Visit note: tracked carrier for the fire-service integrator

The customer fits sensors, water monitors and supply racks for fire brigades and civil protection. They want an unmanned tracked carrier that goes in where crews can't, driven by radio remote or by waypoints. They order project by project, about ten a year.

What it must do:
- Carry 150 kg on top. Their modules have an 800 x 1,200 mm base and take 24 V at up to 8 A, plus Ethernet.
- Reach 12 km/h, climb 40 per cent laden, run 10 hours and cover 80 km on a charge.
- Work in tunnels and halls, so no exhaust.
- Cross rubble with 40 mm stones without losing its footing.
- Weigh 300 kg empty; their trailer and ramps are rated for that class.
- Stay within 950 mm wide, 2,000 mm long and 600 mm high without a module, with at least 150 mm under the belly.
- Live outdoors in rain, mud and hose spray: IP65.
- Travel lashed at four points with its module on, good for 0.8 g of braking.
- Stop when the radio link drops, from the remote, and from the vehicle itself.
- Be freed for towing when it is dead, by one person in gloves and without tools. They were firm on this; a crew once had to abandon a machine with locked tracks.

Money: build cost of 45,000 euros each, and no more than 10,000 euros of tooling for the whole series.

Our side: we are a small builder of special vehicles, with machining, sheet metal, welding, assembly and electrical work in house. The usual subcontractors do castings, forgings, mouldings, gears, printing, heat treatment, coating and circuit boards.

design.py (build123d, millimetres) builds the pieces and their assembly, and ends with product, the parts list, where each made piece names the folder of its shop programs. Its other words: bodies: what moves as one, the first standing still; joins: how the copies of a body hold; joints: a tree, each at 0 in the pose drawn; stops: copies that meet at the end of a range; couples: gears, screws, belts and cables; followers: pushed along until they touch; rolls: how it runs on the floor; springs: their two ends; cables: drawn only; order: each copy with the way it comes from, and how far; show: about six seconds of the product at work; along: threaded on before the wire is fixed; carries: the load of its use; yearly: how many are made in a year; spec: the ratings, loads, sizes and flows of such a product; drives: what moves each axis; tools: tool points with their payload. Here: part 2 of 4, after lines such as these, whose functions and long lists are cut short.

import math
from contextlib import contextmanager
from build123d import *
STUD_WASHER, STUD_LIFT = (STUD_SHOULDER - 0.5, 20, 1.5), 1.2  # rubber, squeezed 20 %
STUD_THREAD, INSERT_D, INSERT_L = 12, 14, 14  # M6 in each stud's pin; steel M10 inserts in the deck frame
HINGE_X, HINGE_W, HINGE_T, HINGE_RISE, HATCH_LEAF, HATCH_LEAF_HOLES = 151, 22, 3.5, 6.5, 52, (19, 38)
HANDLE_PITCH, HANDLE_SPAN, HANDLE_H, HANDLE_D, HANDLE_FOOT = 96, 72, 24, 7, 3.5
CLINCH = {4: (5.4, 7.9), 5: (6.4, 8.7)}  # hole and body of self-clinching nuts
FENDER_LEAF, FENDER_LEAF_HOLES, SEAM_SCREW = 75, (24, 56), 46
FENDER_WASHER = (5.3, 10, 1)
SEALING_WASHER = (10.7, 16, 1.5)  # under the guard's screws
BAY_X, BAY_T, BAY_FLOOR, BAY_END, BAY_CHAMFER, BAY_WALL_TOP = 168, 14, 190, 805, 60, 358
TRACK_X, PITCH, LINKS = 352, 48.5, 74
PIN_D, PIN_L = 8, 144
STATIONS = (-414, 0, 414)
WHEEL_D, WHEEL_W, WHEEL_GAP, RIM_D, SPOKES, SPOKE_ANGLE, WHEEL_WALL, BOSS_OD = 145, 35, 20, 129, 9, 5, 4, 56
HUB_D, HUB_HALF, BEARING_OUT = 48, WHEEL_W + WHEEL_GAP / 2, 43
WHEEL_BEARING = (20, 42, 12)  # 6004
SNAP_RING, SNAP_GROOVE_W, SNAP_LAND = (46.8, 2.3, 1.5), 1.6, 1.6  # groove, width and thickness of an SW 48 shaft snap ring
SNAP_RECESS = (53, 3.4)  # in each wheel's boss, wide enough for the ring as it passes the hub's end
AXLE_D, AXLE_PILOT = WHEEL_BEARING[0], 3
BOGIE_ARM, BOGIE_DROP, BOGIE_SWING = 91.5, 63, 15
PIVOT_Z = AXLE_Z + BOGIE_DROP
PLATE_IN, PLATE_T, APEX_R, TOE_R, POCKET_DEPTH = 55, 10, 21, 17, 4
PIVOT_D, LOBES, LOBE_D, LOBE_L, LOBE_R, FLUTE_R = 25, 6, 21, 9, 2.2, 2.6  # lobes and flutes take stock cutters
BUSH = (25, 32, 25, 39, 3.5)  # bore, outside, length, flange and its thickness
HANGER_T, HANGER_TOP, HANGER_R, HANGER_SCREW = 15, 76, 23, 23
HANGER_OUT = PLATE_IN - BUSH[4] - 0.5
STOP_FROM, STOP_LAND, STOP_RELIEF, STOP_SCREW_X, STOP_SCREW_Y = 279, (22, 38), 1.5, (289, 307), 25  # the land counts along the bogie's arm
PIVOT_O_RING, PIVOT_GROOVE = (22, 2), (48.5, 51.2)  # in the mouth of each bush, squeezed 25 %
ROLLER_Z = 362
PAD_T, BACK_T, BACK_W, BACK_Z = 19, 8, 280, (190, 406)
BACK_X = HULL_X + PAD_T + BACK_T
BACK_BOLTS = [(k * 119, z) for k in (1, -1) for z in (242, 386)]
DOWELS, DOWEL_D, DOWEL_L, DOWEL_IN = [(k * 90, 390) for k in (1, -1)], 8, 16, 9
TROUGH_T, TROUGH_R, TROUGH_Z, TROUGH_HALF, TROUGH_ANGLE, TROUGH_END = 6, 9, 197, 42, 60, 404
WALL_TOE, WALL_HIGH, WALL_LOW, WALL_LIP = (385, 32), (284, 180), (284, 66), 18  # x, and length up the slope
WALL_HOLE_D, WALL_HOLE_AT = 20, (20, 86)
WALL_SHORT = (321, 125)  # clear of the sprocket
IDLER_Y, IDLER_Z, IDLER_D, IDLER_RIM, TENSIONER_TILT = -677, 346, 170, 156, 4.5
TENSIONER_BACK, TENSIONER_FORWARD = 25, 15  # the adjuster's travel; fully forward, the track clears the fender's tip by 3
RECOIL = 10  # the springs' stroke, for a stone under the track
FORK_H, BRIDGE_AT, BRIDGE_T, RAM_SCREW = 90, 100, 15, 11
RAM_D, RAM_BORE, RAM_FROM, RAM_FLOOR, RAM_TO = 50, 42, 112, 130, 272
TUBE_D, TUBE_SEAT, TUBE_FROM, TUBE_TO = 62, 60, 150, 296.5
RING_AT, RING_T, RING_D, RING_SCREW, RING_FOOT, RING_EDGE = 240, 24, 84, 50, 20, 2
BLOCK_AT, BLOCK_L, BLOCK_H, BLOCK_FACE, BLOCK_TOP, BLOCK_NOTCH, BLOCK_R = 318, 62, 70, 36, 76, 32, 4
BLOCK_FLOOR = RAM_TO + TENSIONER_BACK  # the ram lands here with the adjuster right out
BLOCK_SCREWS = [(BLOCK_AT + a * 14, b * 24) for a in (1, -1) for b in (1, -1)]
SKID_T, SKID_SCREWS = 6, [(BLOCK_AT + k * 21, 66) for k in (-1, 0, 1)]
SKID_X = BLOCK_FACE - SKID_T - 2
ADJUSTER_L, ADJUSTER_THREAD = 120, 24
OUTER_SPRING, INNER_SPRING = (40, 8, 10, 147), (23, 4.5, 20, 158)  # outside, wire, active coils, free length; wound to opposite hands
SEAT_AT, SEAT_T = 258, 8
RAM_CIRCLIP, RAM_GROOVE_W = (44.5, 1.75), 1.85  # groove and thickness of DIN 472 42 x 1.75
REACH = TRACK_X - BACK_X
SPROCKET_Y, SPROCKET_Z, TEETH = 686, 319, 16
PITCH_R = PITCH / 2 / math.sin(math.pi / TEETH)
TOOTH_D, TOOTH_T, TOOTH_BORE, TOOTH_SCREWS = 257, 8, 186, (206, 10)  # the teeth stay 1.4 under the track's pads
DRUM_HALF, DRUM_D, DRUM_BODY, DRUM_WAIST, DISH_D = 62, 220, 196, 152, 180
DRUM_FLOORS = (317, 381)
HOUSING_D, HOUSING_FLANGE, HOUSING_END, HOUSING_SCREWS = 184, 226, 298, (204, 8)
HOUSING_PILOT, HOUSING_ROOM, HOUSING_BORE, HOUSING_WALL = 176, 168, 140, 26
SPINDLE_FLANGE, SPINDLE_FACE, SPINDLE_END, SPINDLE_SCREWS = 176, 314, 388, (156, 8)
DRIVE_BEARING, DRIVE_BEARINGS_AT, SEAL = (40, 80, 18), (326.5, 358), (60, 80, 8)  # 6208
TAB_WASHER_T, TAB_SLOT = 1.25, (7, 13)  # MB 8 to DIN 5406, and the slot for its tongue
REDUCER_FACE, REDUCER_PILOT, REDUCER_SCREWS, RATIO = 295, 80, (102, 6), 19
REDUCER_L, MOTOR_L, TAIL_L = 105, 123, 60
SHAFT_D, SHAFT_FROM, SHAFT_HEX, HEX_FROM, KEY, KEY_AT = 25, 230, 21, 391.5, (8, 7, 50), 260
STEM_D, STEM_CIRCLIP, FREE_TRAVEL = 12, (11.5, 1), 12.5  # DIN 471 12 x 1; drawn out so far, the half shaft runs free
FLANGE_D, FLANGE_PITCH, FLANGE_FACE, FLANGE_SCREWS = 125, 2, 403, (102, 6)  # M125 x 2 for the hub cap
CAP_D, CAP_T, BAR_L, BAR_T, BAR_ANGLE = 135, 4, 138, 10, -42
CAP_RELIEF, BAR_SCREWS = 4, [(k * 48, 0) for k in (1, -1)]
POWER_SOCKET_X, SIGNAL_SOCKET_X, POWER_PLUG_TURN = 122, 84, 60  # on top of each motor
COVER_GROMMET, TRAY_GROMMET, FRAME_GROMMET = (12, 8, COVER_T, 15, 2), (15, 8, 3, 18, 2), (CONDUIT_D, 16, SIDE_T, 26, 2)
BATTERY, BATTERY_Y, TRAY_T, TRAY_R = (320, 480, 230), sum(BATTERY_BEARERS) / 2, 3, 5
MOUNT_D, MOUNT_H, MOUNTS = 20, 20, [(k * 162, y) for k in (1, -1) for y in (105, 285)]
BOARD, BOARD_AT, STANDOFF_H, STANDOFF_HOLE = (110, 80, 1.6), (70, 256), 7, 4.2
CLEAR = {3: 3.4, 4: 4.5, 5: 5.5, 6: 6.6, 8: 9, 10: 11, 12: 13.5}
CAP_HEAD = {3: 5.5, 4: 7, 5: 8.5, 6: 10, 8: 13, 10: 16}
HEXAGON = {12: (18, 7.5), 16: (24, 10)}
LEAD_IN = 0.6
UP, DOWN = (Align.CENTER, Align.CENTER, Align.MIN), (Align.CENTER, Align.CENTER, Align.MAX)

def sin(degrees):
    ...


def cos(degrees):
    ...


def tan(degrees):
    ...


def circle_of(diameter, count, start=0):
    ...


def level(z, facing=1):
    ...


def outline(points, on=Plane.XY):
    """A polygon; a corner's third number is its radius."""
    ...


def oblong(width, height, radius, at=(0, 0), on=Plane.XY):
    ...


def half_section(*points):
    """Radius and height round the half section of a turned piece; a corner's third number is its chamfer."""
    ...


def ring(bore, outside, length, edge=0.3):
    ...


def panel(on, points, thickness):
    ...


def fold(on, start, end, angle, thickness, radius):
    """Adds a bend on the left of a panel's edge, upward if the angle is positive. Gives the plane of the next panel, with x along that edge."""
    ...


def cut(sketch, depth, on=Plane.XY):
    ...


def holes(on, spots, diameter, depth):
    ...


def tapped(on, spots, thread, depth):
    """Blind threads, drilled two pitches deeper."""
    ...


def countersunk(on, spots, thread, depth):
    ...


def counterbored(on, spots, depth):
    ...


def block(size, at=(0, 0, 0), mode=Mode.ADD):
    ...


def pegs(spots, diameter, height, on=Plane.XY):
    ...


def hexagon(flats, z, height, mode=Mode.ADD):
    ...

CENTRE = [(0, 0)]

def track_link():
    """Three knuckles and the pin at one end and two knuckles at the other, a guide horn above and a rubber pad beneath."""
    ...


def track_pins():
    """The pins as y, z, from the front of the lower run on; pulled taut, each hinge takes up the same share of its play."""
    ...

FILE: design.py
def make_track():
    pins, link = track_pins(), track_link()
    with BuildPart() as track:
        with Locations(*[Pos(0, *a) * Rot(math.degrees(math.atan2(b[1] - a[1], b[0] - a[0])), 0, 0) * Pos(0, PITCH / 2, 0) for a, b in zip(pins, pins[1:] + pins[:1])]):
            add(link)
    return track.part


# Wheels


def wheel_pocket():
    """The hollow between two spokes."""
    with BuildSketch() as pocket:
        Circle(RIM_D / 2 - WHEEL_WALL)
        Circle(BOSS_OD / 2, mode=Mode.SUBTRACT)
        apex = WHEEL_WALL / 2 / sin(180 / SPOKES)
        Polygon((apex, 0), *[(apex + RIM_D, k * RIM_D * tan(180 / SPOKES)) for k in (-1, 1)], align=None, mode=Mode.INTERSECT)
        fillet(pocket.vertices(), 5.5)
    return pocket.sketch


def make_aluminium_road_wheel_centre():
    with BuildPart() as wheel:
        revolve(ring(HUB_D, RIM_D, WHEEL_W, 0.6), Axis.Z)
        with BuildSketch(level(WHEEL_W)):
            with PolarLocations(0, SPOKES):
                add(wheel_pocket())
        extrude(amount=WHEEL_WALL - WHEEL_W, mode=Mode.SUBTRACT)
        holes(level(WHEEL_W), CENTRE, *SNAP_RECESS)
    return wheel.part


def tyre(rim, tread):
    with BuildPart() as band:
        revolve(outline([(rim / 2, 0.6), (tread / 2, 0.6, 2.5), (tread / 2, WHEEL_W - 0.6, 2.5), (rim / 2, WHEEL_W - 0.6)], Plane.XZ), Axis.Z)
    return band.part


def make_polyurethane_road_wheel_tyre():
    return tyre(RIM_D, WHEEL_D)


def make_idler_tyre():
    return tyre(IDLER_RIM, IDLER_D)


IDLER_DISH, WHEEL_DISH = (68, 128, 11, 18), (BOSS_OD, RIM_D - 2 * WHEEL_WALL, 26, 4)  # inside, outside, depth on top and beneath


def dished_wheel(rim, ring_face, inside, outside, *depths):
    with BuildPart() as disc:
        revolve(ring(HUB_D, rim, WHEEL_W, 0.6), Axis.Z)
        for face, depth in zip((level(WHEEL_W), level(0, -1)), depths):
            with BuildSketch(face):
                Circle(outside / 2)
                Circle(inside / 2, mode=Mode.SUBTRACT)
            extrude(amount=-depth, mode=Mode.SUBTRACT)
        holes(ring_face, CENTRE, *SNAP_RECESS)
    return disc.part


def make_aluminium_road_wheel_disc():
    return dished_wheel(RIM_D, level(0, -1), *WHEEL_DISH)


def make_aluminium_idler_disc():
    return dished_wheel(IDLER_RIM, level(WHEEL_W), *IDLER_DISH)


BEARING_IN, DISTANCE_TUBE, SPACER_NOSE = BEARING_OUT - WHEEL_BEARING[2], (21, 25), 2.5
PRESS_END, SHIELD_D, SHIELD_GAP = BEARING_IN - 3, 41.2, 0.6  # a shield in each mouth of the hub keeps grit off the bearing's seal
SNAP_GROOVE = (HUB_HALF - SNAP_LAND - SNAP_GROOVE_W, HUB_HALF - SNAP_LAND)


def make_aluminium_road_wheel_hub():
    """Two wheels are pressed on it, up to the collar, and snap rings hold them against the push of the track's horns.
    They grip only between the bearings, so that the seats keep their size"""
    seat, fit, free = WHEEL_BEARING[1] / 2 - 0.012, HUB_D / 2 + 0.04, HUB_D / 2 - 0.03  # 42 N7
    groove = [(free, SNAP_GROOVE[0]), (SNAP_RING[0] / 2, SNAP_GROOVE[0]), (SNAP_RING[0] / 2, SNAP_GROOVE[1]), (free, SNAP_GROOVE[1])]
    half = [(BOSS_OD / 2, WHEEL_GAP / 2), (fit, WHEEL_GAP / 2), (fit, PRESS_END - 1), (free, PRESS_END), *groove, (free, HUB_HALF, 0.8), (seat, HUB_HALF, 0.5), (seat, BEARING_IN), (seat - 2.5, BEARING_IN)]
    with BuildPart() as hub:
        revolve(half_section(*half, *[(r, -z, *edge) for r, z, *edge in half[::-1]]), Axis.Z)
    return hub.part


def make_distance_tube():
    with BuildPart() as tube:
        revolve(ring(*DISTANCE_TUBE, 2 * BEARING_IN), Axis.Z)  # between the inner rings
    return tube.part


def make_wheel_spacer():
    bore, length = AXLE_D / 2 + 0.1, PLATE_IN - BEARING_OUT
    with BuildPart() as spacer:
        revolve(half_section((bore, 0, 0.3), (13, 0), (13, SHIELD_GAP), (SHIELD_D / 2, SHIELD_GAP, 0.3), (SHIELD_D / 2, 4, 0.3), (18, 4), (18, length, 0.5), (bore, length, 0.3)), Axis.Z)
    return spacer.part


AXLE_HALF, AXLE_THREAD, JOURNAL = PLATE_IN + AXLE_PILOT - 0.4, 16, AXLE_D / 2 - 0.005


def make_wheel_axle():
    with BuildPart() as axle:
        revolve(half_section((0, -AXLE_HALF), (JOURNAL, -AXLE_HALF, 0.6), (JOURNAL, AXLE_HALF, 0.6), (0, AXLE_HALF)), Axis.Z)
        for way in (1, -1):
            tapped(level(way * AXLE_HALF, way), CENTRE, 8, AXLE_THREAD)
    return axle.part


ROLLER_SEAT, ROLLER_CLAMP, ROLLER_STUB = REACH - BEARING_OUT, REACH + BEARING_OUT, -26
ROLLER_NUT_L, ROLLER_END, ROLLER_COLLAR = 9, REACH + 70, (56, 8, 50)  # collar: diameter, length, across flats


def make_roller_spindle():
    """M20 into the station pad, M16 x 1.5 for the nut."""
    collar, thread_end = ROLLER_COLLAR[0] / 2, ROLLER_CLAMP + ROLLER_NUT_L + 1
    with BuildPart() as spindle:
        revolve(half_section((0, ROLLER_STUB), (10, ROLLER_STUB, 1.6), (10, 0), (collar, 0), (collar, ROLLER_COLLAR[1]), (SHIELD_D / 2, ROLLER_COLLAR[1]),
                             (SHIELD_D / 2, ROLLER_SEAT - SHIELD_GAP, 0.3), (13, ROLLER_SEAT - SHIELD_GAP), (13, ROLLER_SEAT),
                             (JOURNAL, ROLLER_SEAT), (JOURNAL, ROLLER_CLAMP - 4, 0.6), (8, ROLLER_CLAMP - 4), (8, thread_end - 1.2), (6.8, thread_end), (6.8, ROLLER_END, 1), (0, ROLLER_END)), Axis.Z)
        for k in (1, -1):
            block((6, 2 * collar, ROLLER_COLLAR[1]), (k * (ROLLER_COLLAR[2] / 2 + 3), 0, 0), Mode.SUBTRACT)
    return spindle.part


ROLLER_NUT_D, NOTCH_D = 50, 5
NUT_NOTCHES, NUT_PIN_HOLES, PIN_HOLE_D = circle_of(ROLLER_NUT_D + 1, 12), circle_of(36, 2, -45), 4


def make_roller_nut():
    with BuildPart() as nut:
        revolve(half_section((8, 0), (13, 0), (13, SPACER_NOSE), (ROLLER_NUT_D / 2, SPACER_NOSE), (ROLLER_NUT_D / 2, ROLLER_NUT_L, 0.5), (8, ROLLER_NUT_L)), Axis.Z)
        holes(level(ROLLER_NUT_L), NUT_NOTCHES, NOTCH_D, ROLLER_NUT_L)
        holes(level(ROLLER_NUT_L), NUT_PIN_HOLES, PIN_HOLE_D, 3)
    return nut.part


# Bogies: drawn as y, z about the pivot

AXLES = [(k * BOGIE_ARM, -BOGIE_DROP) for k in (-1, 1)]
ARM_L, ARM_SLOPE = math.hypot(BOGIE_ARM, BOGIE_DROP), math.degrees(math.atan2(BOGIE_DROP, BOGIE_ARM))
ARM_TAPER = math.degrees(math.asin((APEX_R - TOE_R) / ARM_L))
STOP_SLOPE = ARM_SLOPE + ARM_TAPER - BOGIE_SWING
STOP_SCREWS, STOP_T = [(x, k * STOP_SCREW_Y) for x in STOP_SCREW_X for k in (1, -1)], TRACK_X - HANGER_OUT - STOP_FROM
HANGER_SCREWS = [(TRACK_X + HANGER_OUT - HANGER_T / 2, k * HANGER_SCREW) for k in (1, -1)]


def link_shape(big, small, length, angle=0):
    """Two circles and the tangents between them."""
    lean = math.degrees(math.asin((big - small) / length))
    with BuildSketch() as shape:
        Circle(big)
        with Locations((length, 0)):
            Circle(small)
        Polygon(*[(x + r * sin(lean), k * r * cos(lean)) for x, r, k in ((0, big, -1), (length, small, -1), (length, small, 1), (0, big, 1))], align=None)
    return shape.sketch.rotate(Axis.Z, angle)


def lobes(play=0):
    """The six-lobed spline between pivot pin and bogie plates."""
    tip = LOBE_D / 2 - LOBE_R
    root = tip * cos(180 / LOBES) + math.sqrt((LOBE_R + FLUTE_R)**2 - (tip * sin(180 / LOBES))**2)
    tips, roots = circle_of(2 * tip, LOBES, 90), circle_of(2 * root, LOBES, 90 + 180 / LOBES)
    touching = [[Vector(a) + (Vector(b) - Vector(a)).normalized() * (LOBE_R - play) for b in (roots[i - 1], roots[i])] for i, a in enumerate(tips)]
    with BuildSketch() as star:
        with BuildLine():
            for i, (before, after) in enumerate(touching):
                ThreePointArc(before, Vector(tips[i]) * (1 + (LOBE_R - play) / tip), after)
                ThreePointArc(touching[i - 1][1], Vector(roots[i - 1]) * (1 - (FLUTE_R + play) / root), before)
        make_face()
    return star.sketch


def make_bogie_plate():
    with BuildPart() as plate:
        with BuildSketch() as shape:
            for angle in (-ARM_SLOPE, 180 + ARM_SLOPE):
                add(link_shape(APEX_R, TOE_R, ARM_L, angle))
            fillet(shape.vertices().sort_by_distance((0, -APEX_R - 5, 0))[0], 15)
        extrude(amount=PLATE_T)
        for angle in (-ARM_SLOPE, 180 + ARM_SLOPE):
            cut(outline([(32, -11, 5.5), (95, -7.5, 5.5), (95, 7.5, 5.5), (32, 11, 5.5)]).rotate(Axis.Z, angle), POCKET_DEPTH, level(PLATE_T))
        cut(lobes(), PLATE_T, level(PLATE_T))
        chamfer(plate.edges(Select.LAST).group_by(Axis.Z)[0], LEAD_IN)
        countersunk(level(PLATE_T), AXLES, 8, PLATE_T)
        holes(level(0, -1), [(y, -z) for y, z in AXLES], AXLE_D + 0.1, AXLE_PILOT)  # pilots for the axles
    return plate.part


PIVOT_HALF, PIVOT_CENTRE = PLATE_IN - 0.1, 5


def make_pivot_pin():
    radius, root = PIVOT_D / 2 - 0.02, PIVOT_O_RING[0] / 2  # 25 f7
    groove = [(root, PIVOT_GROOVE[0]), (PIVOT_D, PIVOT_GROOVE[0]), (PIVOT_D, PIVOT_GROOVE[1]), (root, PIVOT_GROOVE[1])]
    with BuildPart() as pin:
        revolve(half_section((0, -PIVOT_HALF), (radius, -PIVOT_HALF, 0.8), (radius, PIVOT_HALF, 0.8), (0, PIVOT_HALF)), Axis.Z)
        for way in (1, -1):
            revolve(half_section(*[(r, way * z) for r, z in groove]), Axis.Z, mode=Mode.SUBTRACT)
            extrude(level(way * PIVOT_HALF) * lobes(0.06), LOBE_L, dir=(0, 0, way))
            holes(level(way * (PIVOT_HALF + LOBE_L), way), CENTRE, PIVOT_CENTRE, PIVOT_CENTRE)
    return pin.part


HANGER_RISE = TROUGH_Z - PIVOT_Z


def hanger_outline():
    corner = (HANGER_TOP / 2, HANGER_RISE - 6)
    touch = math.degrees(math.atan2(corner[1], corner[0]) - math.acos(HANGER_R / math.hypot(*corner)))
    return [(0, HANGER_R / sin(touch), HANGER_R), corner, (corner[0], HANGER_RISE), (-corner[0], HANGER_RISE), (-corner[0], corner[1])]


def make_pivot_hanger():
    with BuildPart() as hanger:
        panel(Plane.XY, hanger_outline(), HANGER_T)
        holes(level(HANGER_T), CENTRE, BUSH[1], HANGER_T)
        tapped(Plane.ZX.offset(HANGER_RISE), [(HANGER_T / 2, k * HANGER_SCREW) for k in (1, -1)], 6, 13)
    return hanger.part


def make_bogie_stop():
    """The inner hanger, in one piece with a saddle on which the inner bogie plate lands flat at either end of its swing. Stop and bush pull against each other inside it, and four M8 screws take what is left."""
    def on_arm(along, off):
        return (along * cos(STOP_SLOPE) + off * sin(STOP_SLOPE), off * cos(STOP_SLOPE) - along * sin(STOP_SLOPE))

    clear, toe = APEX_R + STOP_RELIEF, on_arm(STOP_LAND[1], APEX_R)
    half = [(*on_arm(STOP_LAND[0] - 8, clear), 12), on_arm(STOP_LAND[0], APEX_R), toe, (toe[0], HANGER_RISE)]
    with BuildPart() as saddle:
        panel(Plane.XY, [(0, clear / cos(STOP_SLOPE), clear), *half, *[(-y, *rest) for y, *rest in half[::-1]]], STOP_T)
        panel(level(STOP_T), hanger_outline(), HANGER_T)
        holes(level(STOP_T + HANGER_T), CENTRE, BUSH[1], HANGER_T)
        in_saddle, in_hanger = ([(x - STOP_FROM, k * STOP_SCREW_Y) for k in (1, -1)] for x in STOP_SCREW_X)
        holes(Plane.ZX.offset(HANGER_RISE), in_saddle, 8, HANGER_RISE)
        tapped(Plane.ZX.offset(HANGER_RISE), in_hanger, 8, 14)
    return saddle.part


SLEEVE_L, SLEEVE_W, SLEEVE_H, SLEEVE_BORE = 2 * (HANGER_OUT - HANGER_T) - 0.5, 45, 50, BUSH[1] + 0.1


def make_pivot_sleeve():
    """Set on the bushes' ends with sealant, it shuts the pin in with its grease."""
    with BuildPart() as sleeve:
        extrude(oblong(SLEEVE_W, SLEEVE_H, 0, (0, HANGER_RISE - 0.3 - SLEEVE_H / 2)), SLEEVE_L)
        holes(level(SLEEVE_L), CENTRE, SLEEVE_BORE, SLEEVE_L)
    return sleeve.part


# Outriggers: drawn for the +x side, about their station


def tilted(along, up):
    """A place on the tensioner as y, z about the front station."""
    return (IDLER_Y - STATIONS[0] + along * cos(TENSIONER_TILT) + up * sin(TENSIONER_TILT), IDLER_Z - along * sin(TENSIONER_TILT) + up * cos(TENSIONER_TILT))


RING_SCREWS = [(RING_AT, k * RING_SCREW) for k in (1, -1)]
TENSIONER_SCREWS = [tilted(*spot) for spot in BLOCK_SCREWS + RING_SCREWS]


def station_plate(thickness, margin, bolt, spots, hole):
    extrude(oblong(BACK_W + 2 * margin, BACK_Z[1] - BACK_Z[0] + 2 * margin, 14, (0, sum(BACK_Z) / 2)), thickness)
    holes(level(thickness), BACK_BOLTS, bolt, thickness)
    holes(level(thickness), spots, hole, thickness)


def station_pad(spots, hole, windows):
    """Its threads run right through. Face and dowel holes are cut on the welded hull, and set the track's line."""
    with BuildPart() as pad:
        station_plate(PAD_T, 1, 12, spots, hole)
        holes(level(PAD_T), DOWELS, DOWEL_D, DOWEL_IN)
        holes(level(PAD_T), DOWELS, DOWEL_D - 0.2, DOWEL_IN + 2)
        for y, z, width, height in windows:
            cut(oblong(width, height, 14, (y, z)), PAD_T, level(PAD_T))
    return pad.part


def make_station_pad():
    return station_pad([(0, ROLLER_Z)], 20, [(k * 62, 298, 72, 150) for k in (1, -1)])


def front_station_pad(side):
    return station_pad([(side * y, z) for y, z in TENSIONER_SCREWS], 8, [(side * -76, 298, 46, 150), (side * 30, 240, 124, 36)])


def make_front_station_pad():
    return front_station_pad(1)


def make_front_right_station_pad():
    return front_station_pad(-1)


def outrigger_back(spots, hole):
    """It hangs on two dowels, by a hole and a slot."""
    with BuildPart() as back:
        station_plate(BACK_T, 0, CLEAR[12], spots, hole)
        holes(level(BACK_T), DOWELS[:1], DOWEL_D + 0.2, BACK_T)
        with BuildSketch():
            with Locations(DOWELS[1]):
                SlotCenterToCenter(3, DOWEL_D + 0.2)
        extrude(amount=BACK_T, mode=Mode.SUBTRACT)
    return back.part


def make_outrigger_back():
    return outrigger_back([(0, ROLLER_Z)], 20.5)


def make_front_outrigger_back():
    return outrigger_back(TENSIONER_SCREWS, CLEAR[8])


def trough(front, rear):
    """A floor between two leaning walls with these peaks, each with a lip along its falling edge."""
    flat = TROUGH_HALF - (TROUGH_R + TROUGH_T) * tan(TROUGH_ANGLE / 2)
    toe, end = WALL_TOE[0] - BACK_X, TROUGH_END - BACK_X

    def half(peak):
        heel, length = peak[0] - BACK_X, peak[1]
        with BuildPart() as side:
            floor = level(TROUGH_Z)
            panel(floor, [(BACK_X, 0), (TROUGH_END, 0), (TROUGH_END, flat), (BACK_X, flat)], TROUGH_T)
            wall = fold(floor, (BACK_X, flat), (TROUGH_END, flat), TROUGH_ANGLE, TROUGH_T, TROUGH_R)
            top, bottom = Vector(heel, length), Vector(toe, WALL_TOE[1])
            way = (bottom - top).normalized()
            relief = bottom + way * 7  # the lip stops short of the floor's bend
            panel(wall, [(0, 0), (end, 0), (end, 8), (relief.X, relief.Y), (heel, length), (0, length)], TROUGH_T)
            lip = fold(wall, tuple(top), tuple(bottom), -90, TROUGH_T, TROUGH_R)
            panel(lip, [(0, 0), ((bottom - top).length, 0), ((bottom - top).length, WALL_LIP, 5), (0, WALL_LIP, 5)], TROUGH_T)
            if peak != WALL_LOW:
                holes(wall.offset(TROUGH_T), [WALL_HOLE_AT], WALL_HOLE_D, TROUGH_T)
        return side.part

    with BuildPart() as outrigger:
        add(half(rear))
        add(half(front).mirror(Plane.XZ))
        countersunk(level(TROUGH_Z + TROUGH_T), HANGER_SCREWS, 6, TROUGH_T)
        holes(level(TROUGH_Z + TROUGH_T), STOP_SCREWS, CLEAR[8], TROUGH_T)
    return outrigger.part


def make_middle_outrigger():
    return trough(WALL_HIGH, WALL_HIGH)


def make_front_left_outrigger():
    return trough(WALL_LOW, WALL_HIGH)


def make_front_right_outrigger():
    return trough(WALL_HIGH, WALL_LOW)


def make_rear_left_outrigger():
    return trough(WALL_HIGH, WALL_SHORT)


def make_rear_right_outrigger():
    return trough(WALL_SHORT, WALL_HIGH)


# Tensioner

FORK_END, FORK_LUG, RAM_SCREWS = BRIDGE_AT + BRIDGE_T + 5, 12, [(k * RAM_SCREW, 0) for k in (1, -1)]


def make_fork_arm():
    """Drawn about the idler's axle, x toward the bridge."""
    half = FORK_H / 2
    lean = math.degrees(math.atan2(half, BRIDGE_AT) - math.asin(APEX_R / math.hypot(half, BRIDGE_AT)))
    heel = [(BRIDGE_AT, half, 10), (FORK_END, half, 3), (FORK_END, half - FORK_LUG, 3), (FORK_END - 4, half - FORK_LUG - 4, 3)]
    with BuildPart() as arm:
        panel(Plane.XY, [(-APEX_R / sin(lean), 0, APEX_R), *[(x, -y, r) for x, y, r in heel], *heel[::-1]], PLATE_T)
        cut(outline([(23, -18, 6), (BRIDGE_AT + 7, 7 - half, 6), (BRIDGE_AT + 7, half - 7, 6), (23, 18, 6)]), POCKET_DEPTH, level(PLATE_T))
        cut(outline([(28, -14, 6), (78, -27, 18), (78, 27, 18), (28, 14, 6)]), PLATE_T, level(PLATE_T))
        holes(level(PLATE_T), CENTRE, AXLE_D + 0.2, PLATE_T)
    return arm.part


def make_fork_bridge():
    """z points to the ram."""
    with BuildPart() as bridge:
        Box(2 * PLATE_IN, FORK_H, BRIDGE_T, align=UP)
        holes(level(BRIDGE_T), CENTRE, RAM_D + 0.1, BRIDGE_AT + BRIDGE_T - RAM_FROM)
        countersunk(level(0, -1), RAM_SCREWS, 8, BRIDGE_T)
    return bridge.part


IDLER_GRIP, IDLER_THREAD, IDLER_HEAD = PLATE_IN + PLATE_T, 23, (26, 6, 24)  # head: diameter, height, across flats


def make_idler_axle():
    """M16 at its inboard end; a spanner holds the head by the flats."""
    head, top, tip = IDLER_HEAD[0] / 2, IDLER_GRIP + IDLER_HEAD[1], -IDLER_GRIP - IDLER_THREAD
    with BuildPart() as axle:
        revolve(half_section((0, tip), (8, tip, 1.3), (8, 5 - IDLER_GRIP), (JOURNAL, 5 - IDLER_GRIP, 0.8), (JOURNAL, IDLER_GRIP), (head, IDLER_GRIP), (head, top, 1), (0, top)), Axis.Z)
        for k in (1, -1):
            block((3, 2 * head, IDLER_HEAD[1]), (k * (IDLER_HEAD[2] + 3) / 2, 0, IDLER_GRIP), Mode.SUBTRACT)
    return axle.part


KEY_SLOT = (RING_AT - TENSIONER_BACK - 2, RING_AT + TENSIONER_FORWARD, 10.2)
KEY_HOLE, RAM_GROOVE = 13, (SEAT_AT + SEAT_T + RAM_CIRCLIP[1] - RAM_GROOVE_W, SEAT_AT + SEAT_T + RAM_CIRCLIP[1])
UNDERSIDE = Plane((0, -TUBE_D / 2, 0), x_dir=(0, 0, 1), z_dir=(0, -1, 0))


def make_tensioner_ram():
    """Cages the springs and their seat behind a circlip; the key screw in its slot keeps it upright and ends its travel forward"""
    radius, bore = RAM_D / 2 - 0.06, RAM_BORE / 2
    groove = [(bore, RAM_GROOVE[1]), (RAM_CIRCLIP[0] / 2, RAM_GROOVE[1]), (RAM_CIRCLIP[0] / 2, RAM_GROOVE[0]), (bore, RAM_GROOVE[0])]
    with BuildPart() as ram:
        revolve(half_section((0, RAM_FROM), (radius, RAM_FROM, 0.8), (radius, RAM_TO, 1), (bore, RAM_TO, 0.5), *groove, (bore, RAM_FLOOR), (0, RAM_FLOOR)), Axis.Z)
        tapped(level(RAM_FROM, -1), RAM_SCREWS, 8, 12)
        with BuildSketch(UNDERSIDE):
            with Locations((sum(KEY_SLOT[:2]) / 2, 0)):
                SlotCenterToCenter(KEY_SLOT[1] - KEY_SLOT[0], KEY_SLOT[2])
        extrude(amount=-TUBE_D / 2, mode=Mode.SUBTRACT)
    return ram.part


WIPER = (RAM_D, 58, 5)


def make_guide_tube():
    """Pressed into the ring bracket up to its shoulder; the key screw passes it with room to spare."""
    bore, press, slip, shoulder = RAM_D / 2, TUBE_SEAT / 2 + 0.035, TUBE_SEAT / 2 - 0.1, RING_AT - RING_T / 2
    with BuildPart() as tube:
        revolve(half_section((WIPER[1] / 2, TUBE_FROM, 0.3), (TUBE_D / 2, TUBE_FROM, 0.5), (TUBE_D / 2, shoulder), (press, shoulder), (press, shoulder + RING_T), (slip, shoulder + RING_T + 1), (slip, TUBE_TO, 0.8),
                             (bore, TUBE_TO, 0.5), (bore, TUBE_FROM + WIPER[2], 0.5), (WIPER[1] / 2, TUBE_FROM + WIPER[2])), Axis.Z)
        holes(UNDERSIDE.offset(1), [(RING_AT, 0)], KEY_HOLE, TUBE_D / 2)
    return tube.part


def make_ring_bracket():
    """x outboard, y up, about the guide tube."""
    foot, leg = RING_SCREW + 10, 26
    half = [(-REACH, foot), (RING_FOOT - REACH, foot, 3), (RING_FOOT - REACH, leg, 6), (0, leg)]
    with BuildPart() as bracket:
        with BuildSketch() as shape:
            add(outline(half[::-1] + [(x, -y, *radius) for x, y, *radius in half]))
            Circle(RING_D / 2)
            fillet([corner for corner in shape.vertices() if abs(abs(corner.Y) - leg) < 0.01 and abs(Vector(corner).length - RING_D / 2) < 0.01], 8)
        extrude(amount=RING_T / 2, both=True)
        chamfer(bracket.edges().filter_by(Plane.XY), RING_EDGE)
        holes(level(RING_T / 2), CENTRE, TUBE_SEAT, RING_T)
        chamfer(bracket.edges(Select.LAST).filter_by(GeomType.CIRCLE), 0.4)
        holes(Plane.YZ.offset(RING_FOOT - REACH), [(k * RING_SCREW, 0) for k in (1, -1)], CLEAR[8], RING_FOOT)
        holes(UNDERSIDE.offset((RING_D - TUBE_D) / 2), CENTRE, 10, RING_D / 2)
    return bracket.part


BLOCK_FRONT, BLOCK_REAR = BLOCK_AT - BLOCK_L / 2, BLOCK_AT + BLOCK_L / 2
BLOCK_POST = 16  # its inboard face stands clear of the channel that the track's horns run in
BLOCK_RELIEFS = [(BLOCK_AT + y, width) for y, width in ((-29, 20), (0, 14), (29, 20))]
RELIEF_H, RELIEF_R, RELIEF_Z, RELIEF_DEPTH = 18, 4.5, BLOCK_H / 2 + 11, 10

def tensioner_block(side):
    """x outboard, y along the tensioner, z up. It takes the spring's force and carries the track guard on a ribbed post."""
    with BuildPart() as anchor:
        block((REACH + BLOCK_FACE, BLOCK_L, BLOCK_H), ((BLOCK_FACE - REACH) / 2, BLOCK_AT, -BLOCK_H / 2))
        fillet(anchor.edges().filter_by(Axis.X).group_by(Axis.Z)[0], BLOCK_R)
        block((BLOCK_POST, BLOCK_L, BLOCK_TOP), (SKID_X - BLOCK_POST / 2, BLOCK_AT, 0))
        for y, width in BLOCK_RELIEFS:
            cut(oblong(width, RELIEF_H, RELIEF_R, (y, RELIEF_Z)), RELIEF_DEPTH, Plane.YZ.offset(SKID_X))
        counterbored(Plane.YZ.offset(BLOCK_FACE), BLOCK_SCREWS, REACH + BLOCK_FACE)
        holes(Plane.YZ.offset(SKID_X), SKID_SCREWS, 6, BLOCK_POST)
        front = Plane.XZ.offset(-BLOCK_FRONT)
        holes(front, CENTRE, TUBE_SEAT, BLOCK_FLOOR - BLOCK_FRONT)
        cut(oblong(BLOCK_FACE, BLOCK_NOTCH, 0, (BLOCK_FACE / 2, 0)), BLOCK_FLOOR - BLOCK_FRONT, front)
        holes(front, CENTRE, 14, BLOCK_L - ADJUSTER_THREAD)
        holes(front, CENTRE, 12, BLOCK_L)
        if side < 0:
            mirror(about=Plane.YZ, mode=Mode.REPLACE)
    return anchor.part


def make_left_tensioner_block():
    return tensioner_block(1)


def make_right_tensioner_block():
    return tensioner_block(-1)


def track_guard(side):
    """Drawn along and up the tensioner; it catches the upper run if the track sags."""
    with BuildPart() as guard:
        panel(Plane.XY, [(BLOCK_REAR, 55, 5), (BLOCK_REAR, 109, 5), (168, 95, 3), (168, 87, 3), (BLOCK_FRONT, 55, 10)], SKID_T)
        countersunk(level(SKID_T), SKID_SCREWS, 6, SKID_T)
        if side < 0:
            mirror(about=Plane.YZ, mode=Mode.REPLACE)
    return guard.part


def make_left_track_guard():
    return track_guard(1)


def make_right_track_guard():
    return track_guard(-1)


def recoil_spring(outside, wire):
    with BuildPart() as spring:
        pegs(CENTRE, outside, SEAT_AT - RAM_FLOOR)
        holes(level(SEAT_AT - RAM_FLOOR), CENTRE, outside - 2 * wire, SEAT_AT - RAM_FLOOR)
    return spring.part


def make_tension_spring():
    return recoil_spring(*OUTER_SPRING[:2])


def make_inner_spring():
    return recoil_spring(*INNER_SPRING[:2])


SEAT_SOCKET, SOCKET_D, SEAT_POST = 4, 12.5, (13, SEAT_AT - RAM_FLOOR - RECOIL)


def make_spring_seat():
    """Its post guides the inner spring. The ram lands on it, which limits the springs' stroke wherever the adjuster stands"""
    post, tip, rim = SEAT_POST[0] / 2, -SEAT_POST[1], RAM_BORE / 2 - 0.1
    with BuildPart() as seat:
        revolve(half_section((0, tip), (post, tip, 1), (post, 0), (rim, 0, 0.8), (rim, SEAT_T, 0.3),
                             (SOCKET_D / 2, SEAT_T), (SOCKET_D / 2, SEAT_T - SEAT_SOCKET), (0, SEAT_T - SEAT_SOCKET)), Axis.Z)
    return seat.part


# Final drive: each piece lies along z, which is the vehicle's x

O_RING, O_RING_BORE, O_RING_DEPTH = (80, 2), 85.4, 1.5  # squeezed 25 %
STEM_BORE, SHAFT_O_RING, SEAL_GROOVE_D, SEAL_GROOVE_W = STEM_D + 0.2, (9.5, 1.5), 9.8, 2  # squeezed 20 % in a groove filled to 74 %
SEAL_LEAD_L, SEAL_LEAD_ANGLE, SEAL_LEAD_R = 1.5, 20, 0.5  # the hub cap's lead-in for that ring, to ISO 3601-2
HOUSING_FLANGE_T, CAP_FACE = 15, FLANGE_FACE + CAP_T
BEARING_END = DRIVE_BEARINGS_AT[1] + DRIVE_BEARING[2]


def make_drive_housing():
    bore, pilot, neck = HOUSING_BORE / 2, HOUSING_PILOT / 2 - 0.03, TRACK_X - DRUM_HALF - TOOTH_T - 6
    with BuildPart() as housing:
        revolve(half_section((HOUSING_ROOM / 2, BAY_X - 5, 0.5), (pilot, BAY_X - 5, 1), (pilot, BAY_X), (HOUSING_FLANGE / 2, BAY_X, 0.5), (HOUSING_FLANGE / 2, BAY_X + HOUSING_FLANGE_T, 1), (HOUSING_D / 2, BAY_X + HOUSING_FLANGE_T),
                             (HOUSING_D / 2, neck - 4), (SPINDLE_FLANGE / 2, neck), (SPINDLE_FLANGE / 2, HOUSING_END, 0.5), (bore, HOUSING_END, 1),
                             (bore, HOUSING_END - HOUSING_WALL, 0.5), (HOUSING_ROOM / 2, HOUSING_END - HOUSING_WALL, 1)), Axis.Z)
        holes(level(BAY_X + HOUSING_FLANGE_T), circle_of(*HOUSING_SCREWS, 22.5), CLEAR[8], HOUSING_FLANGE_T)
        tapped(level(HOUSING_END), circle_of(*SPINDLE_SCREWS, 22.5), 8, 16)
    return housing.part


def make_sprocket_spindle():
    """Carries the track's pull past the reducer; M40 x 1.5 for the lock nut and a slot for its tab washer"""
    pilot, flange, journal, seat, bore = HOUSING_BORE / 2 - 0.03, SPINDLE_FLANGE / 2, DRIVE_BEARING[0] / 2 - 0.005, DRIVE_BEARINGS_AT[0], SHAFT_D / 2 + 1
    with BuildPart() as spindle:
        revolve(half_section((O_RING_BORE / 2, REDUCER_FACE), (pilot, REDUCER_FACE, 0.8), (pilot, HOUSING_END), (flange, HOUSING_END, 0.5), (flange, SPINDLE_FACE, 1), (SEAL[0] / 2, SPINDLE_FACE), (SEAL[0] / 2, seat - 1, 1),
                             (26, seat - 1), (26, seat), (journal, seat), (journal, SPINDLE_END, 1), (bore, SPINDLE_END, 0.5), (bore, REDUCER_FACE + 5, 0.5),
                             (REDUCER_PILOT / 2, REDUCER_FACE + 5), (REDUCER_PILOT / 2, REDUCER_FACE + O_RING_DEPTH, 0.3), (O_RING_BORE / 2, REDUCER_FACE + O_RING_DEPTH)), Axis.Z)
        block((DRIVE_BEARING[0] / 2 + 1, *TAB_SLOT), ((DRIVE_BEARING[0] / 2 + 1) / 2, 0, SPINDLE_END - TAB_SLOT[1]), Mode.SUBTRACT)
        counterbored(level(SPINDLE_FACE), circle_of(*SPINDLE_SCREWS, 22.5) + circle_of(*REDUCER_SCREWS), SPINDLE_FACE - REDUCER_FACE)
    return spindle.part


DRUM_FLANGE_T, WAIST_W, TOOTH_PILOT = 14, 36, 3


def make_sprocket_drum():
    """A spool: the track's horns run in its waist."""
    seat, inner, outer = DRIVE_BEARING[1] / 2 - 0.025, DRIVE_BEARINGS_AT[0] + DRIVE_BEARING[2], DRIVE_BEARINGS_AT[1]  # 80 R7, still tight at 60 C; it takes 0.03 of the C4 bearings' play
    half = [(DRUM_WAIST / 2, WAIST_W / 2), (DRUM_BODY / 2, WAIST_W / 2), (DRUM_BODY / 2, DRUM_HALF - DRUM_FLANGE_T), (DRUM_D / 2, DRUM_HALF - DRUM_FLANGE_T), (DRUM_D / 2, DRUM_HALF, 0.5),
            (TOOTH_BORE / 2 - 0.1, DRUM_HALF), (TOOTH_BORE / 2 - 0.1, DRUM_HALF + TOOTH_PILOT, 0.5), (DISH_D / 2, DRUM_HALF + TOOTH_PILOT, 0.5)]
    inside = [(DISH_D / 2, DRUM_FLOORS[1]), (O_RING_BORE / 2, DRUM_FLOORS[1]), (O_RING_BORE / 2, DRUM_FLOORS[1] - O_RING_DEPTH), (seat, DRUM_FLOORS[1] - O_RING_DEPTH, 0.3), (seat, outer), (seat - 4, outer),
              (seat - 4, inner), (seat, inner), (seat, DRUM_FLOORS[0], 1), (DISH_D / 2, DRUM_FLOORS[0])]
    with BuildPart() as drum:
        revolve(half_section(*[(r, TRACK_X + z, *edge) for r, z, *edge in half], *inside, *[(r, TRACK_X - z, *edge) for r, z, *edge in half[::-1]]), Axis.Z)
        for way in (1, -1):
            holes(level(TRACK_X + way * DRUM_HALF, way), circle_of(*TOOTH_SCREWS), 6, DRUM_FLANGE_T)
        tapped(level(DRUM_FLOORS[1]), circle_of(*FLANGE_SCREWS), 8, 18)
    return drum.part


def make_drive_sprocket_toothed_ring():
    seat, flare = PIN_D / 2 + 0.35, 28
    with BuildPart() as wheel:
        with BuildSketch():
            Circle(TOOTH_D / 2)
            Circle(TOOTH_BORE / 2, mode=Mode.SUBTRACT)
            with PolarLocations(PITCH_R + seat - PIN_D / 2, TEETH):  # the pins bear on the notches' roots
                add(outline([(-seat / sin(flare), 0, seat), *[(20, k * (20 * tan(flare) + seat / cos(flare))) for k in (-1, 1)]]), mode=Mode.SUBTRACT)
        extrude(amount=TOOTH_T)
        countersunk(level(TOOTH_T), circle_of(*TOOTH_SCREWS), 6, TOOTH_T)
    return wheel.part


def make_bearing_spacer():
    with BuildPart() as spacer:
        revolve(ring(DRIVE_BEARING[0] + 0.3, 50, DRIVE_BEARINGS_AT[1] - DRIVE_BEARINGS_AT[0] - DRIVE_BEARING[2]), Axis.Z)
    return spacer.part


# The freewheel: six turns of the release bar screw the hub cap outward, which draws the half shaft's hexagon out of the drive flange.
# The track then runs free of reducer and brake, for towing, so the vehicle must be chocked first. Nothing comes off, and on the level no tool is needed; on a slope the held torque grips the hexagon.

BAR_FACE, KEYWAY_DEPTH, NECK_D, HEX_TO = CAP_FACE + BAR_T, 4, SHAFT_HEX - 0.5, FLANGE_FACE - 0.5
NECK_R, HEX_R, HEX_MOUTH = 1.5, 0.5, 24  # the corners of neck and hexagons are rounded, and the drive flange is countersunk to clear the neck's
HARD_HRC, HARD_DEPTH, HARD_RUN_OUT = 52, 2, 10  # neck and both hexagons are induction hardened, the shaft from so far behind its shoulder
SHAFT_END, SHAFT_SHOULDER, STEM_GROOVE = BAR_FACE + 3, HEX_FROM - FREE_TRAVEL, (BAR_FACE, BAR_FACE + STEM_CIRCLIP[1] + 0.1)
SEAL_GROOVE = (FLANGE_FACE + SEAL_LEAD_L, FLANGE_FACE + SEAL_LEAD_L + SEAL_GROOVE_W)
KEY_FACE = Plane((SHAFT_D / 2 - KEYWAY_DEPTH, 0, KEY_AT), x_dir=(0, 0, 1), z_dir=(1, 0, 0))


def drive_hexagon(play=0):
    return outline([(*corner, HEX_R) for corner in circle_of((SHAFT_HEX - play) / cos(30), 6)])


def make_half_shaft():
    """Slides on its key in the reducer. Drawn out, its neck lies in the drive flange's hexagon and its shoulder stops it"""
    radius, stem, root = SHAFT_D / 2 - 0.04, STEM_D / 2, STEM_CIRCLIP[0] / 2
    gland = [(stem, SEAL_GROOVE[0]), (SEAL_GROOVE_D / 2, SEAL_GROOVE[0]), (SEAL_GROOVE_D / 2, SEAL_GROOVE[1]), (stem, SEAL_GROOVE[1])]
    with BuildPart() as shaft:
        revolve(half_section((0, SHAFT_FROM), (radius, SHAFT_FROM, 1), (radius, SHAFT_SHOULDER), (NECK_D / 2, SHAFT_SHOULDER), (NECK_D / 2, HEX_FROM), (radius, HEX_FROM + radius - NECK_D / 2), (radius, HEX_TO), (stem, HEX_TO),
                             *gland, (stem, STEM_GROOVE[0]), (root, STEM_GROOVE[0]), (root, STEM_GROOVE[1]), (stem, STEM_GROOVE[1]), (stem, SHAFT_END, 0.6), (0, SHAFT_END)), Axis.Z)
        fillet(shaft.edges().filter_by(GeomType.CIRCLE).filter_by(lambda edge: math.isclose(edge.radius, NECK_D / 2)), NECK_R)
        with BuildSketch(level(HEX_FROM)):
            Circle(SHAFT_D)
            add(drive_hexagon(0.1), mode=Mode.SUBTRACT)
        extrude(amount=HEX_TO - HEX_FROM, mode=Mode.SUBTRACT)
        with BuildSketch(KEY_FACE):
            SlotOverall(KEY[2], KEY[0])
        extrude(amount=KEY[1], mode=Mode.SUBTRACT)
    return shaft.part


FLANGE_RIM, CAP_MOUTH = FLANGE_FACE - O_RING_DEPTH, DRUM_FLOORS[1] + 1


def make_drive_flange():
    """Takes the half shaft's torque to the drum, and the hub cap on its thread"""
    spigot, floor, boss = DRIVE_BEARING[1] / 2 - 0.07, DRUM_FLOORS[1], O_RING[0] / 2
    with BuildPart() as flange:
        revolve(half_section((35, BEARING_END + 0.3), (spigot, BEARING_END + 0.3, 0.5), (spigot, floor), (FLANGE_D / 2, floor, 1.3), (FLANGE_D / 2, FLANGE_RIM, 1.3), (boss, FLANGE_RIM), (boss, FLANGE_FACE, 0.3),
                             (NECK_D / 2, FLANGE_FACE), (NECK_D / 2, HEX_FROM, (HEX_MOUTH - NECK_D) / 2), (35, HEX_FROM)), Axis.Z)
        cut(drive_hexagon(), FLANGE_FACE - HEX_FROM, level(FLANGE_FACE))
        counterbored(level(FLANGE_RIM), circle_of(*FLANGE_SCREWS), FLANGE_RIM - floor)
    return flange.part


CAP_SIDE = Plane((0, -CAP_D / 2, CAP_MOUTH + 5), x_dir=(0, 0, 1), z_dir=(0, -1, 0))


def make_hub_cap():
    """One O-ring seals it on the drive flange, and its bore slides over another, greased, in the half shaft's groove.
    The set screw's nylon point drags on the thread, so that it stays as it is set."""
    bore, seat, relief = FLANGE_D / 2, STEM_BORE / 2, FLANGE_FACE - CAP_RELIEF
    lead_in = [(seat + SEAL_LEAD_L * tan(SEAL_LEAD_ANGLE), FLANGE_FACE, SEAL_LEAD_R), (seat, FLANGE_FACE + SEAL_LEAD_L, SEAL_LEAD_R)]
    with BuildPart() as cap:
        revolve(half_section((bore, CAP_MOUTH, 0.5), (CAP_D / 2, CAP_MOUTH, 0.5), (CAP_D / 2, CAP_FACE, 1.5), (0, CAP_FACE), (0, FLANGE_FACE),
                             (bore + 0.25, FLANGE_FACE), (bore + 0.25, relief), (bore, relief)), Axis.Z)
        revolve(outline([(0, relief), (STEM_BORE, relief), (STEM_BORE, FLANGE_FACE), *lead_in, (seat, CAP_FACE), (0, CAP_FACE)], Plane.XZ), Axis.Z, mode=Mode.SUBTRACT)
        countersunk(level(FLANGE_FACE, -1), BAR_SCREWS, 4, CAP_T)
        holes(CAP_SIDE, CENTRE, 5, CAP_D - FLANGE_D)
    return cap.part


BAR_BOSS = 13


def make_release_bar():
    """The hub cap's handle; the half shaft's circlip bears on its boss."""
    with BuildPart() as bar:
        with BuildSketch():
            add(outline([(0, -7.5), (BAR_L / 2, -4.5, 3), (BAR_L / 2, 4.5, 3), (0, 7.5), (-BAR_L / 2, 4.5, 3), (-BAR_L / 2, -4.5, 3)]))
            Circle(BAR_BOSS)
        extrude(amount=BAR_T)
        holes(level(BAR_T), CENTRE, STEM_BORE, BAR_T)
        tapped(level(0, -1), BAR_SCREWS, 4, 5.5)
    return bar.part


# Bought fasteners and bearings


def make_cap_screw(d, length):
    with BuildPart() as screw:
        revolve(half_section((0, -length), (d / 2, -length), (d / 2, 0), (CAP_HEAD[d] / 2, 0), (CAP_HEAD[d] / 2, d, d / 10), (0, d)), Axis.Z)
        hexagon(0.75 * d, 0.45 * d, d, Mode.SUBTRACT)
    return screw.part


def make_countersunk_screw(d, length):
    with BuildPart() as screw:
        revolve(half_section((0, -length), (d / 2, -length), (d / 2, -0.62 * d), (1.12 * d, 0), (0, 0)), Axis.Z)
        hexagon(0.63 * d, -0.44 * d, d, Mode.SUBTRACT)
    return screw.part


def make_button_screw(d, length):
    head = {4: 7.6, 5: 9.5, 6: 10.5, 8: 14}[d] / 2
    with BuildPart() as screw:
        revolve(outline([(0, -length), (d / 2, -length), (d / 2, 0), (head, 0), (head, 0.1 * d), (0.65 * head, 0.55 * d, head / 2), (0, 0.55 * d)], Plane.XZ), Axis.Z)
        hexagon(0.62 * d, 0.22 * d, d, Mode.SUBTRACT)
    return screw.part


def make_tapping_screw(d, length):
    with BuildPart() as screw:
        revolve(half_section((0, -length), (d / 2, 2.3 - length), (d / 2, 0), (2.75, 0), (2.75, 2.4, 1), (0, 2.4)), Axis.Z)
    return screw.part


def make_set_screw(d, length):
    with BuildPart() as screw:
        revolve(half_section((0, -length), (d / 2, -length, 0.6), (d / 2, 0), (0, 0)), Axis.Z)
        hexagon(d / 2, -0.6 * d, d, Mode.SUBTRACT)
    return screw.part


def make_hexagon_bolt(d, length):
    with BuildPart() as bolt:
        pegs(CENTRE, d, length, level(-length))
        hexagon(HEXAGON[d][0], 0, HEXAGON[d][1])
    return bolt.part


def make_flange_bolt():
    with BuildPart() as bolt:
        revolve(half_section((0, -25), (6, -25, 1), (6, 0), (13.3, 0), (13.3, 1.8), (9.3, 3.6), (0, 3.6)), Axis.Z)
        hexagon(16, 3.6, 7.9)
    return bolt.part


def nut(flats, height, thread):
    with BuildPart() as body:
        hexagon(flats, 0, height)
        holes(level(height), CENTRE, thread, height)
    return body.part


def make_adjuster_nut():
    return nut(18, 10.8, 12)


def make_idler_nut():
    with BuildPart() as body:
        add(nut(24, 14.8, 16))
        revolve(half_section((8, 14.8), (11.3, 14.8), (9.6, 19.6), (8, 19.6)), Axis.Z)
    return body.part


def make_switch_lock_nut():
    return nut(18, 6, 12)


def clinch_nut(thread):
    shank, outside = (size / 2 for size in CLINCH[thread])
    with BuildPart() as body:
        revolve(half_section((thread / 2, -0.9), (shank, -0.9), (shank, 0), (outside, 0), (outside, 2), (thread / 2, 2)), Axis.Z)
    return body.part


def make_clinch_nut():
    return clinch_nut(5)


def make_tray_clinch_nut():
    return clinch_nut(4)


def make_bearing_lock_nut():
    with BuildPart() as body:
        revolve(half_section((20, 0), (25, 0), (29, 2.5), (29, 9), (20, 9)), Axis.Z)
        with PolarLocations(29, 4):
            Box(5, 6, 20, mode=Mode.SUBTRACT)
    return body.part


def make_tab_washer():
    """Its tongue lies in the spindle's slot, and one tab is bent up into the nut."""
    with BuildPart() as washer:
        revolve(half_section((20.05, 0), (25.3, 0), (30.9, 2.6), (30.4, 3.7), (25, TAB_WASHER_T), (20.05, TAB_WASHER_T)), Axis.Z)
        with PolarLocations(29, 13, 180 / 13):
            Box(8, 7, 10, mode=Mode.SUBTRACT)
        block((8, 8, 5), (29, 0, 0), Mode.SUBTRACT)
        block((3, 6, TAB_WASHER_T), (19, 0, 0))
        block((3.4, 5.6, TAB_WASHER_T), (26.2, 0, 0))
        block((TAB_WASHER_T, 5.6, 7), (27.3, 0, 0))
    return washer.part


def make_ram_circlip():
    outer, thickness = RAM_CIRCLIP[0] / 2, RAM_CIRCLIP[1]
    with BuildPart() as clip:
        with BuildSketch():
            Circle(outer)
            with Locations((0, -0.8)):
                Circle(outer - 3.3, mode=Mode.SUBTRACT)
            with Locations((0, 3.7 - outer)):
                Rectangle(17, 4.4)
            Rectangle(7.1, 2 * outer, align=(Align.CENTER, Align.MAX), mode=Mode.SUBTRACT)
            Circle(outer, mode=Mode.INTERSECT)
        extrude(amount=thickness)
        holes(level(thickness), [(k * 6, 4 - outer) for k in (1, -1)], 2.5, thickness)
    return clip.part


def make_wheel_snap_ring():
    bore, width, thickness = SNAP_RING
    with BuildPart() as clip:
        with BuildSketch():
            Circle(bore / 2 + width)
            Circle(bore / 2, mode=Mode.SUBTRACT)
            Rectangle(4, bore, align=(Align.CENTER, Align.MAX), mode=Mode.SUBTRACT)
        extrude(amount=thickness)
    return clip.part


def make_stem_circlip():
    inner, thickness = STEM_CIRCLIP[0] / 2, STEM_CIRCLIP[1]
    with BuildPart() as clip:
        with BuildSketch():
            with Locations((0, 0.35)):
                Circle(inner + 1.45)
            with Locations((0, -inner - 0.6)):
                Rectangle(10, 5.4)
            Circle(inner + 3.3, mode=Mode.INTERSECT)
            Circle(inner, mode=Mode.SUBTRACT)
            Rectangle(3.3, 2 * inner, align=(Align.CENTER, Align.MAX), mode=Mode.SUBTRACT)
        extrude(amount=thickness)
        holes(level(thickness), [(k * 3.35, -inner - 0.8) for k in (1, -1)], 1.7, thickness)
    return clip.part


def make_dowel():
    with BuildPart() as pin:
        revolve(half_section((0, 0), (DOWEL_D / 2, 0, 0.8), (DOWEL_D / 2, DOWEL_L, 0.8), (0, DOWEL_L)), Axis.Z)
    return pin.part


def tube(bore, outside, length):
    with BuildPart() as body:
        revolve(half_section((bore / 2, 0), (outside / 2, 0), (outside / 2, length), (bore / 2, length)), Axis.Z)
    return body.part


def make_sealing_washer():
    return tube(*SEALING_WASHER)


def make_thread_insert():
    return tube(10, INSERT_D, INSERT_L)


def make_stud_washer():
    return tube(*STUD_WASHER)


def make_fender_washer():
    return tube(*FENDER_WASHER)


def make_wheel_bearing_inner_ring():
    return tube(WHEEL_BEARING[0], 27, WHEEL_BEARING[2])


def make_wheel_bearing_outer_ring():
    return tube(27.5, *WHEEL_BEARING[1:])


def make_sprocket_bearing_inner_ring():
    return tube(DRIVE_BEARING[0], 54, DRIVE_BEARING[2])


def make_sprocket_bearing_outer_ring():
    return tube(54.2, *DRIVE_BEARING[1:])


def make_pivot_bush():
    bore, outside, length, flange, lip = BUSH
    with BuildPart() as bush:
        revolve(half_section((bore / 2, lip, 0.6), (flange / 2, lip), (flange / 2, 0), (outside / 2, 0), (outside / 2, lip - length, 0.6), (bore / 2, lip - length, 0.6)), Axis.Z)
    return bush.part


def lip_seal(bore, outside, width):
    r, room = bore / 2, (outside - bore) / 2
    with BuildPart() as seal:
        section = [(1, 0), (1, 1), (0.72, 1), (0.72, 0.3), (0.3, 0.3), (0.3, 0.95), (0, 0.72), (0.15, 0.3), (0, 0.08), (0.2, 0)]
        revolve(half_section(*[(r + a * room, b * width) for a, b in section]), Axis.Z)
    return seal.part


def make_shaft_seal():
    return lip_seal(*SEAL)


def make_ram_wiper():
    return lip_seal(*WIPER)


def o_ring(bore, cord):
    with BuildPart() as seal:
        Torus((bore + cord) / 2, cord / 2)
    return seal.part


def make_o_ring():
    return o_ring(*O_RING)


def make_shaft_o_ring():
    return o_ring(*SHAFT_O_RING)


def make_pivot_o_ring():
    return o_ring(*PIVOT_O_RING)


def make_shaft_key():
    with BuildPart() as key:
        with BuildSketch():
            SlotOverall(KEY[2], KEY[0])
        extrude(amount=KEY[1])
    return key.part


def grommet(hole, bore, panel, flange, lip):
    with BuildPart() as body:
        revolve(half_section((bore / 2, lip, 0.4), (flange / 2, lip, 0.6), (flange / 2, 0), (hole / 2, 0), (hole / 2, -panel), (flange / 2, -panel), (flange / 2, -panel - lip, 0.6), (bore / 2, -panel - lip, 0.4)), Axis.Z)
    return body.part


def make_cover_grommet():
    return grommet(*COVER_GROMMET)


def make_tray_grommet():
    return grommet(*TRAY_GROMMET)


def make_frame_grommet():
    return grommet(*FRAME_GROMMET)


def make_tray_mount():
    with BuildPart() as mount:
        revolve(half_section((0, -6), (3, -6), (3, 0), (MOUNT_D / 2, 0), (MOUNT_D / 2, MOUNT_H), (0, MOUNT_H)), Axis.Z)
        holes(level(MOUNT_H), CENTRE, 6, 8)
    return mount.part


def make_board_standoff():
    return tube(3, STANDOFF_HOLE, TRAY_T + STANDOFF_H)


# Bought deck fittings


def hinge_leaf(length, screws, with_pin, slotted=False):
    """Half a strap hinge, reaching toward +y: two outer knuckles and the pin, or the middle knuckle."""
    knuckles = [(k * (HINGE_W / 2 - 2.5), 5) for k in (1, -1)] if with_pin else [(0, HINGE_W - 10.4)]
    with BuildPart() as leaf:
        extrude(oblong(HINGE_W, length - 5.5, 2.5, (0, (length + 5.5) / 2)), HINGE_T)
        for x, width in knuckles:
            with BuildSketch(Plane.YZ.offset(x)):
                with Locations((0, HINGE_RISE)):
                    Circle(5)
                Polygon((0, HINGE_RISE - 5), (5.5, 0), (11, 0), (11, HINGE_T), (4, HINGE_RISE), align=None)
            extrude(amount=width / 2, both=True)
        with Locations(Pos(0, 0, HINGE_RISE) * Rot(0, 90, 0)):
            Cylinder(2 if with_pin else 2.05, HINGE_W, mode=Mode.ADD if with_pin else Mode.SUBTRACT)
        holes(level(HINGE_T), [(0, y) for y in screws], CLEAR[5], HINGE_T)
        if slotted:
            cut(oblong(10, screws[1] - screws[0] - 12, 4.5, (0, sum(screws) / 2)), HINGE_T, level(HINGE_T))
    return leaf.part


def make_hatch_hinge_fixed_leaf():
    return hinge_leaf(HATCH_LEAF, HATCH_LEAF_HOLES, True)


def make_hatch_hinge_moving_leaf():
    return hinge_leaf(HATCH_LEAF, HATCH_LEAF_HOLES, False)


def make_fender_hinge_rear_leaf():
    return hinge_leaf(FENDER_LEAF, FENDER_LEAF_HOLES, True, True)


def make_fender_hinge_front_leaf():
    return hinge_leaf(FENDER_LEAF, FENDER_LEAF_HOLES, False, True)


def make_bow_handle():
    half, top = HANDLE_SPAN / 2, HANDLE_H - HANDLE_D / 2
    with BuildPart() as handle:
        with BuildLine(Plane.XZ) as path:
            FilletPolyline((-half, 1), (-half, top), (half, top), (half, 1), radius=9)
        with BuildSketch(level(1)):
            with Locations((-half, 0)):
                Circle(HANDLE_D / 2)
        sweep(path=path.line)
        with BuildSketch():
            with Locations(*[(k * (half + HANDLE_PITCH / 2 + 2) / 2, 0) for k in (1, -1)]):
                SlotCenterToCenter(HANDLE_PITCH / 2 - half - 2, 14)
        extrude(amount=HANDLE_FOOT)
        holes(level(HANDLE_FOOT), [(k * HANDLE_PITCH / 2, 0) for k in (1, -1)], CLEAR[5], HANDLE_FOOT)
    return handle.part


# The gear motor, bought complete: z = 0 is its mounting face, and the sockets point to +y

MOTOR_FRONT, MOTOR_REAR = -REDUCER_L, -REDUCER_L - MOTOR_L
STACK_AT, STACK_L, GAP_D, ROTOR_SHAFT, MOTOR_PLUG_R = MOTOR_FRONT - MOTOR_L / 2, 70, 71, 20, 66
SOCKET_IN, POWER_PLUG, SIGNAL_PLUG = 6, (40, 46, 45, 36, 65), (17, 20, 17, 14, 36)  # thread, nut, height of the leg, its diameter and length


def make_reducer_case():
    with BuildPart() as case:
        revolve(half_section((25.05, 4), (REDUCER_PILOT / 2 - 0.02, 4, 0.6), (REDUCER_PILOT / 2 - 0.02, 0), (62, 0, 1), (62, MOTOR_FRONT, 1), (16, MOTOR_FRONT), (16, MOTOR_FRONT + 8), (50, MOTOR_FRONT + 8), (50, -22), (25.05, -22)), Axis.Z)
        holes(level(0), circle_of(*REDUCER_SCREWS), 8, 18)
    return case.part


def make_reducer_output():
    with BuildPart() as carrier:
        revolve(half_section((SHAFT_D / 2, 4, 0.6), (25, 4), (25, -22.2), (49, -22.2), (49, -76), (0, -76), (0, -71), (SHAFT_D / 2, -71)), Axis.Z)
        block((KEY[1] + 0.3, KEY[0] + 0.08, 75), (SHAFT_D / 2 - KEYWAY_DEPTH + (KEY[1] + 0.3) / 2, 0, -71), Mode.SUBTRACT)
    return carrier.part


def make_reducer_input():
    with BuildPart() as sun:
        revolve(half_section((0, -76.5), (24, -76.5), (24, MOTOR_FRONT + 8.2), (15.95, MOTOR_FRONT + 8.2), (15.95, MOTOR_FRONT), (0, MOTOR_FRONT)), Axis.Z)
    return sun.part


def make_motor_case():
    shaft = ROTOR_SHAFT / 2 + 0.04
    with BuildPart() as case:
        revolve(half_section((shaft, MOTOR_FRONT), (60, MOTOR_FRONT), (60, MOTOR_REAR), (shaft, MOTOR_REAR), (shaft, MOTOR_REAR + 12), (55, MOTOR_REAR + 12), (55, MOTOR_FRONT - 12), (shaft, MOTOR_FRONT - 12)), Axis.Z)
        for x, (size, *_) in ((POWER_SOCKET_X, POWER_PLUG), (SIGNAL_SOCKET_X, SIGNAL_PLUG)):
            pegs([(x - REDUCER_FACE, 0)], size, MOTOR_PLUG_R - 56, Plane.ZX.offset(56))
    return case.part
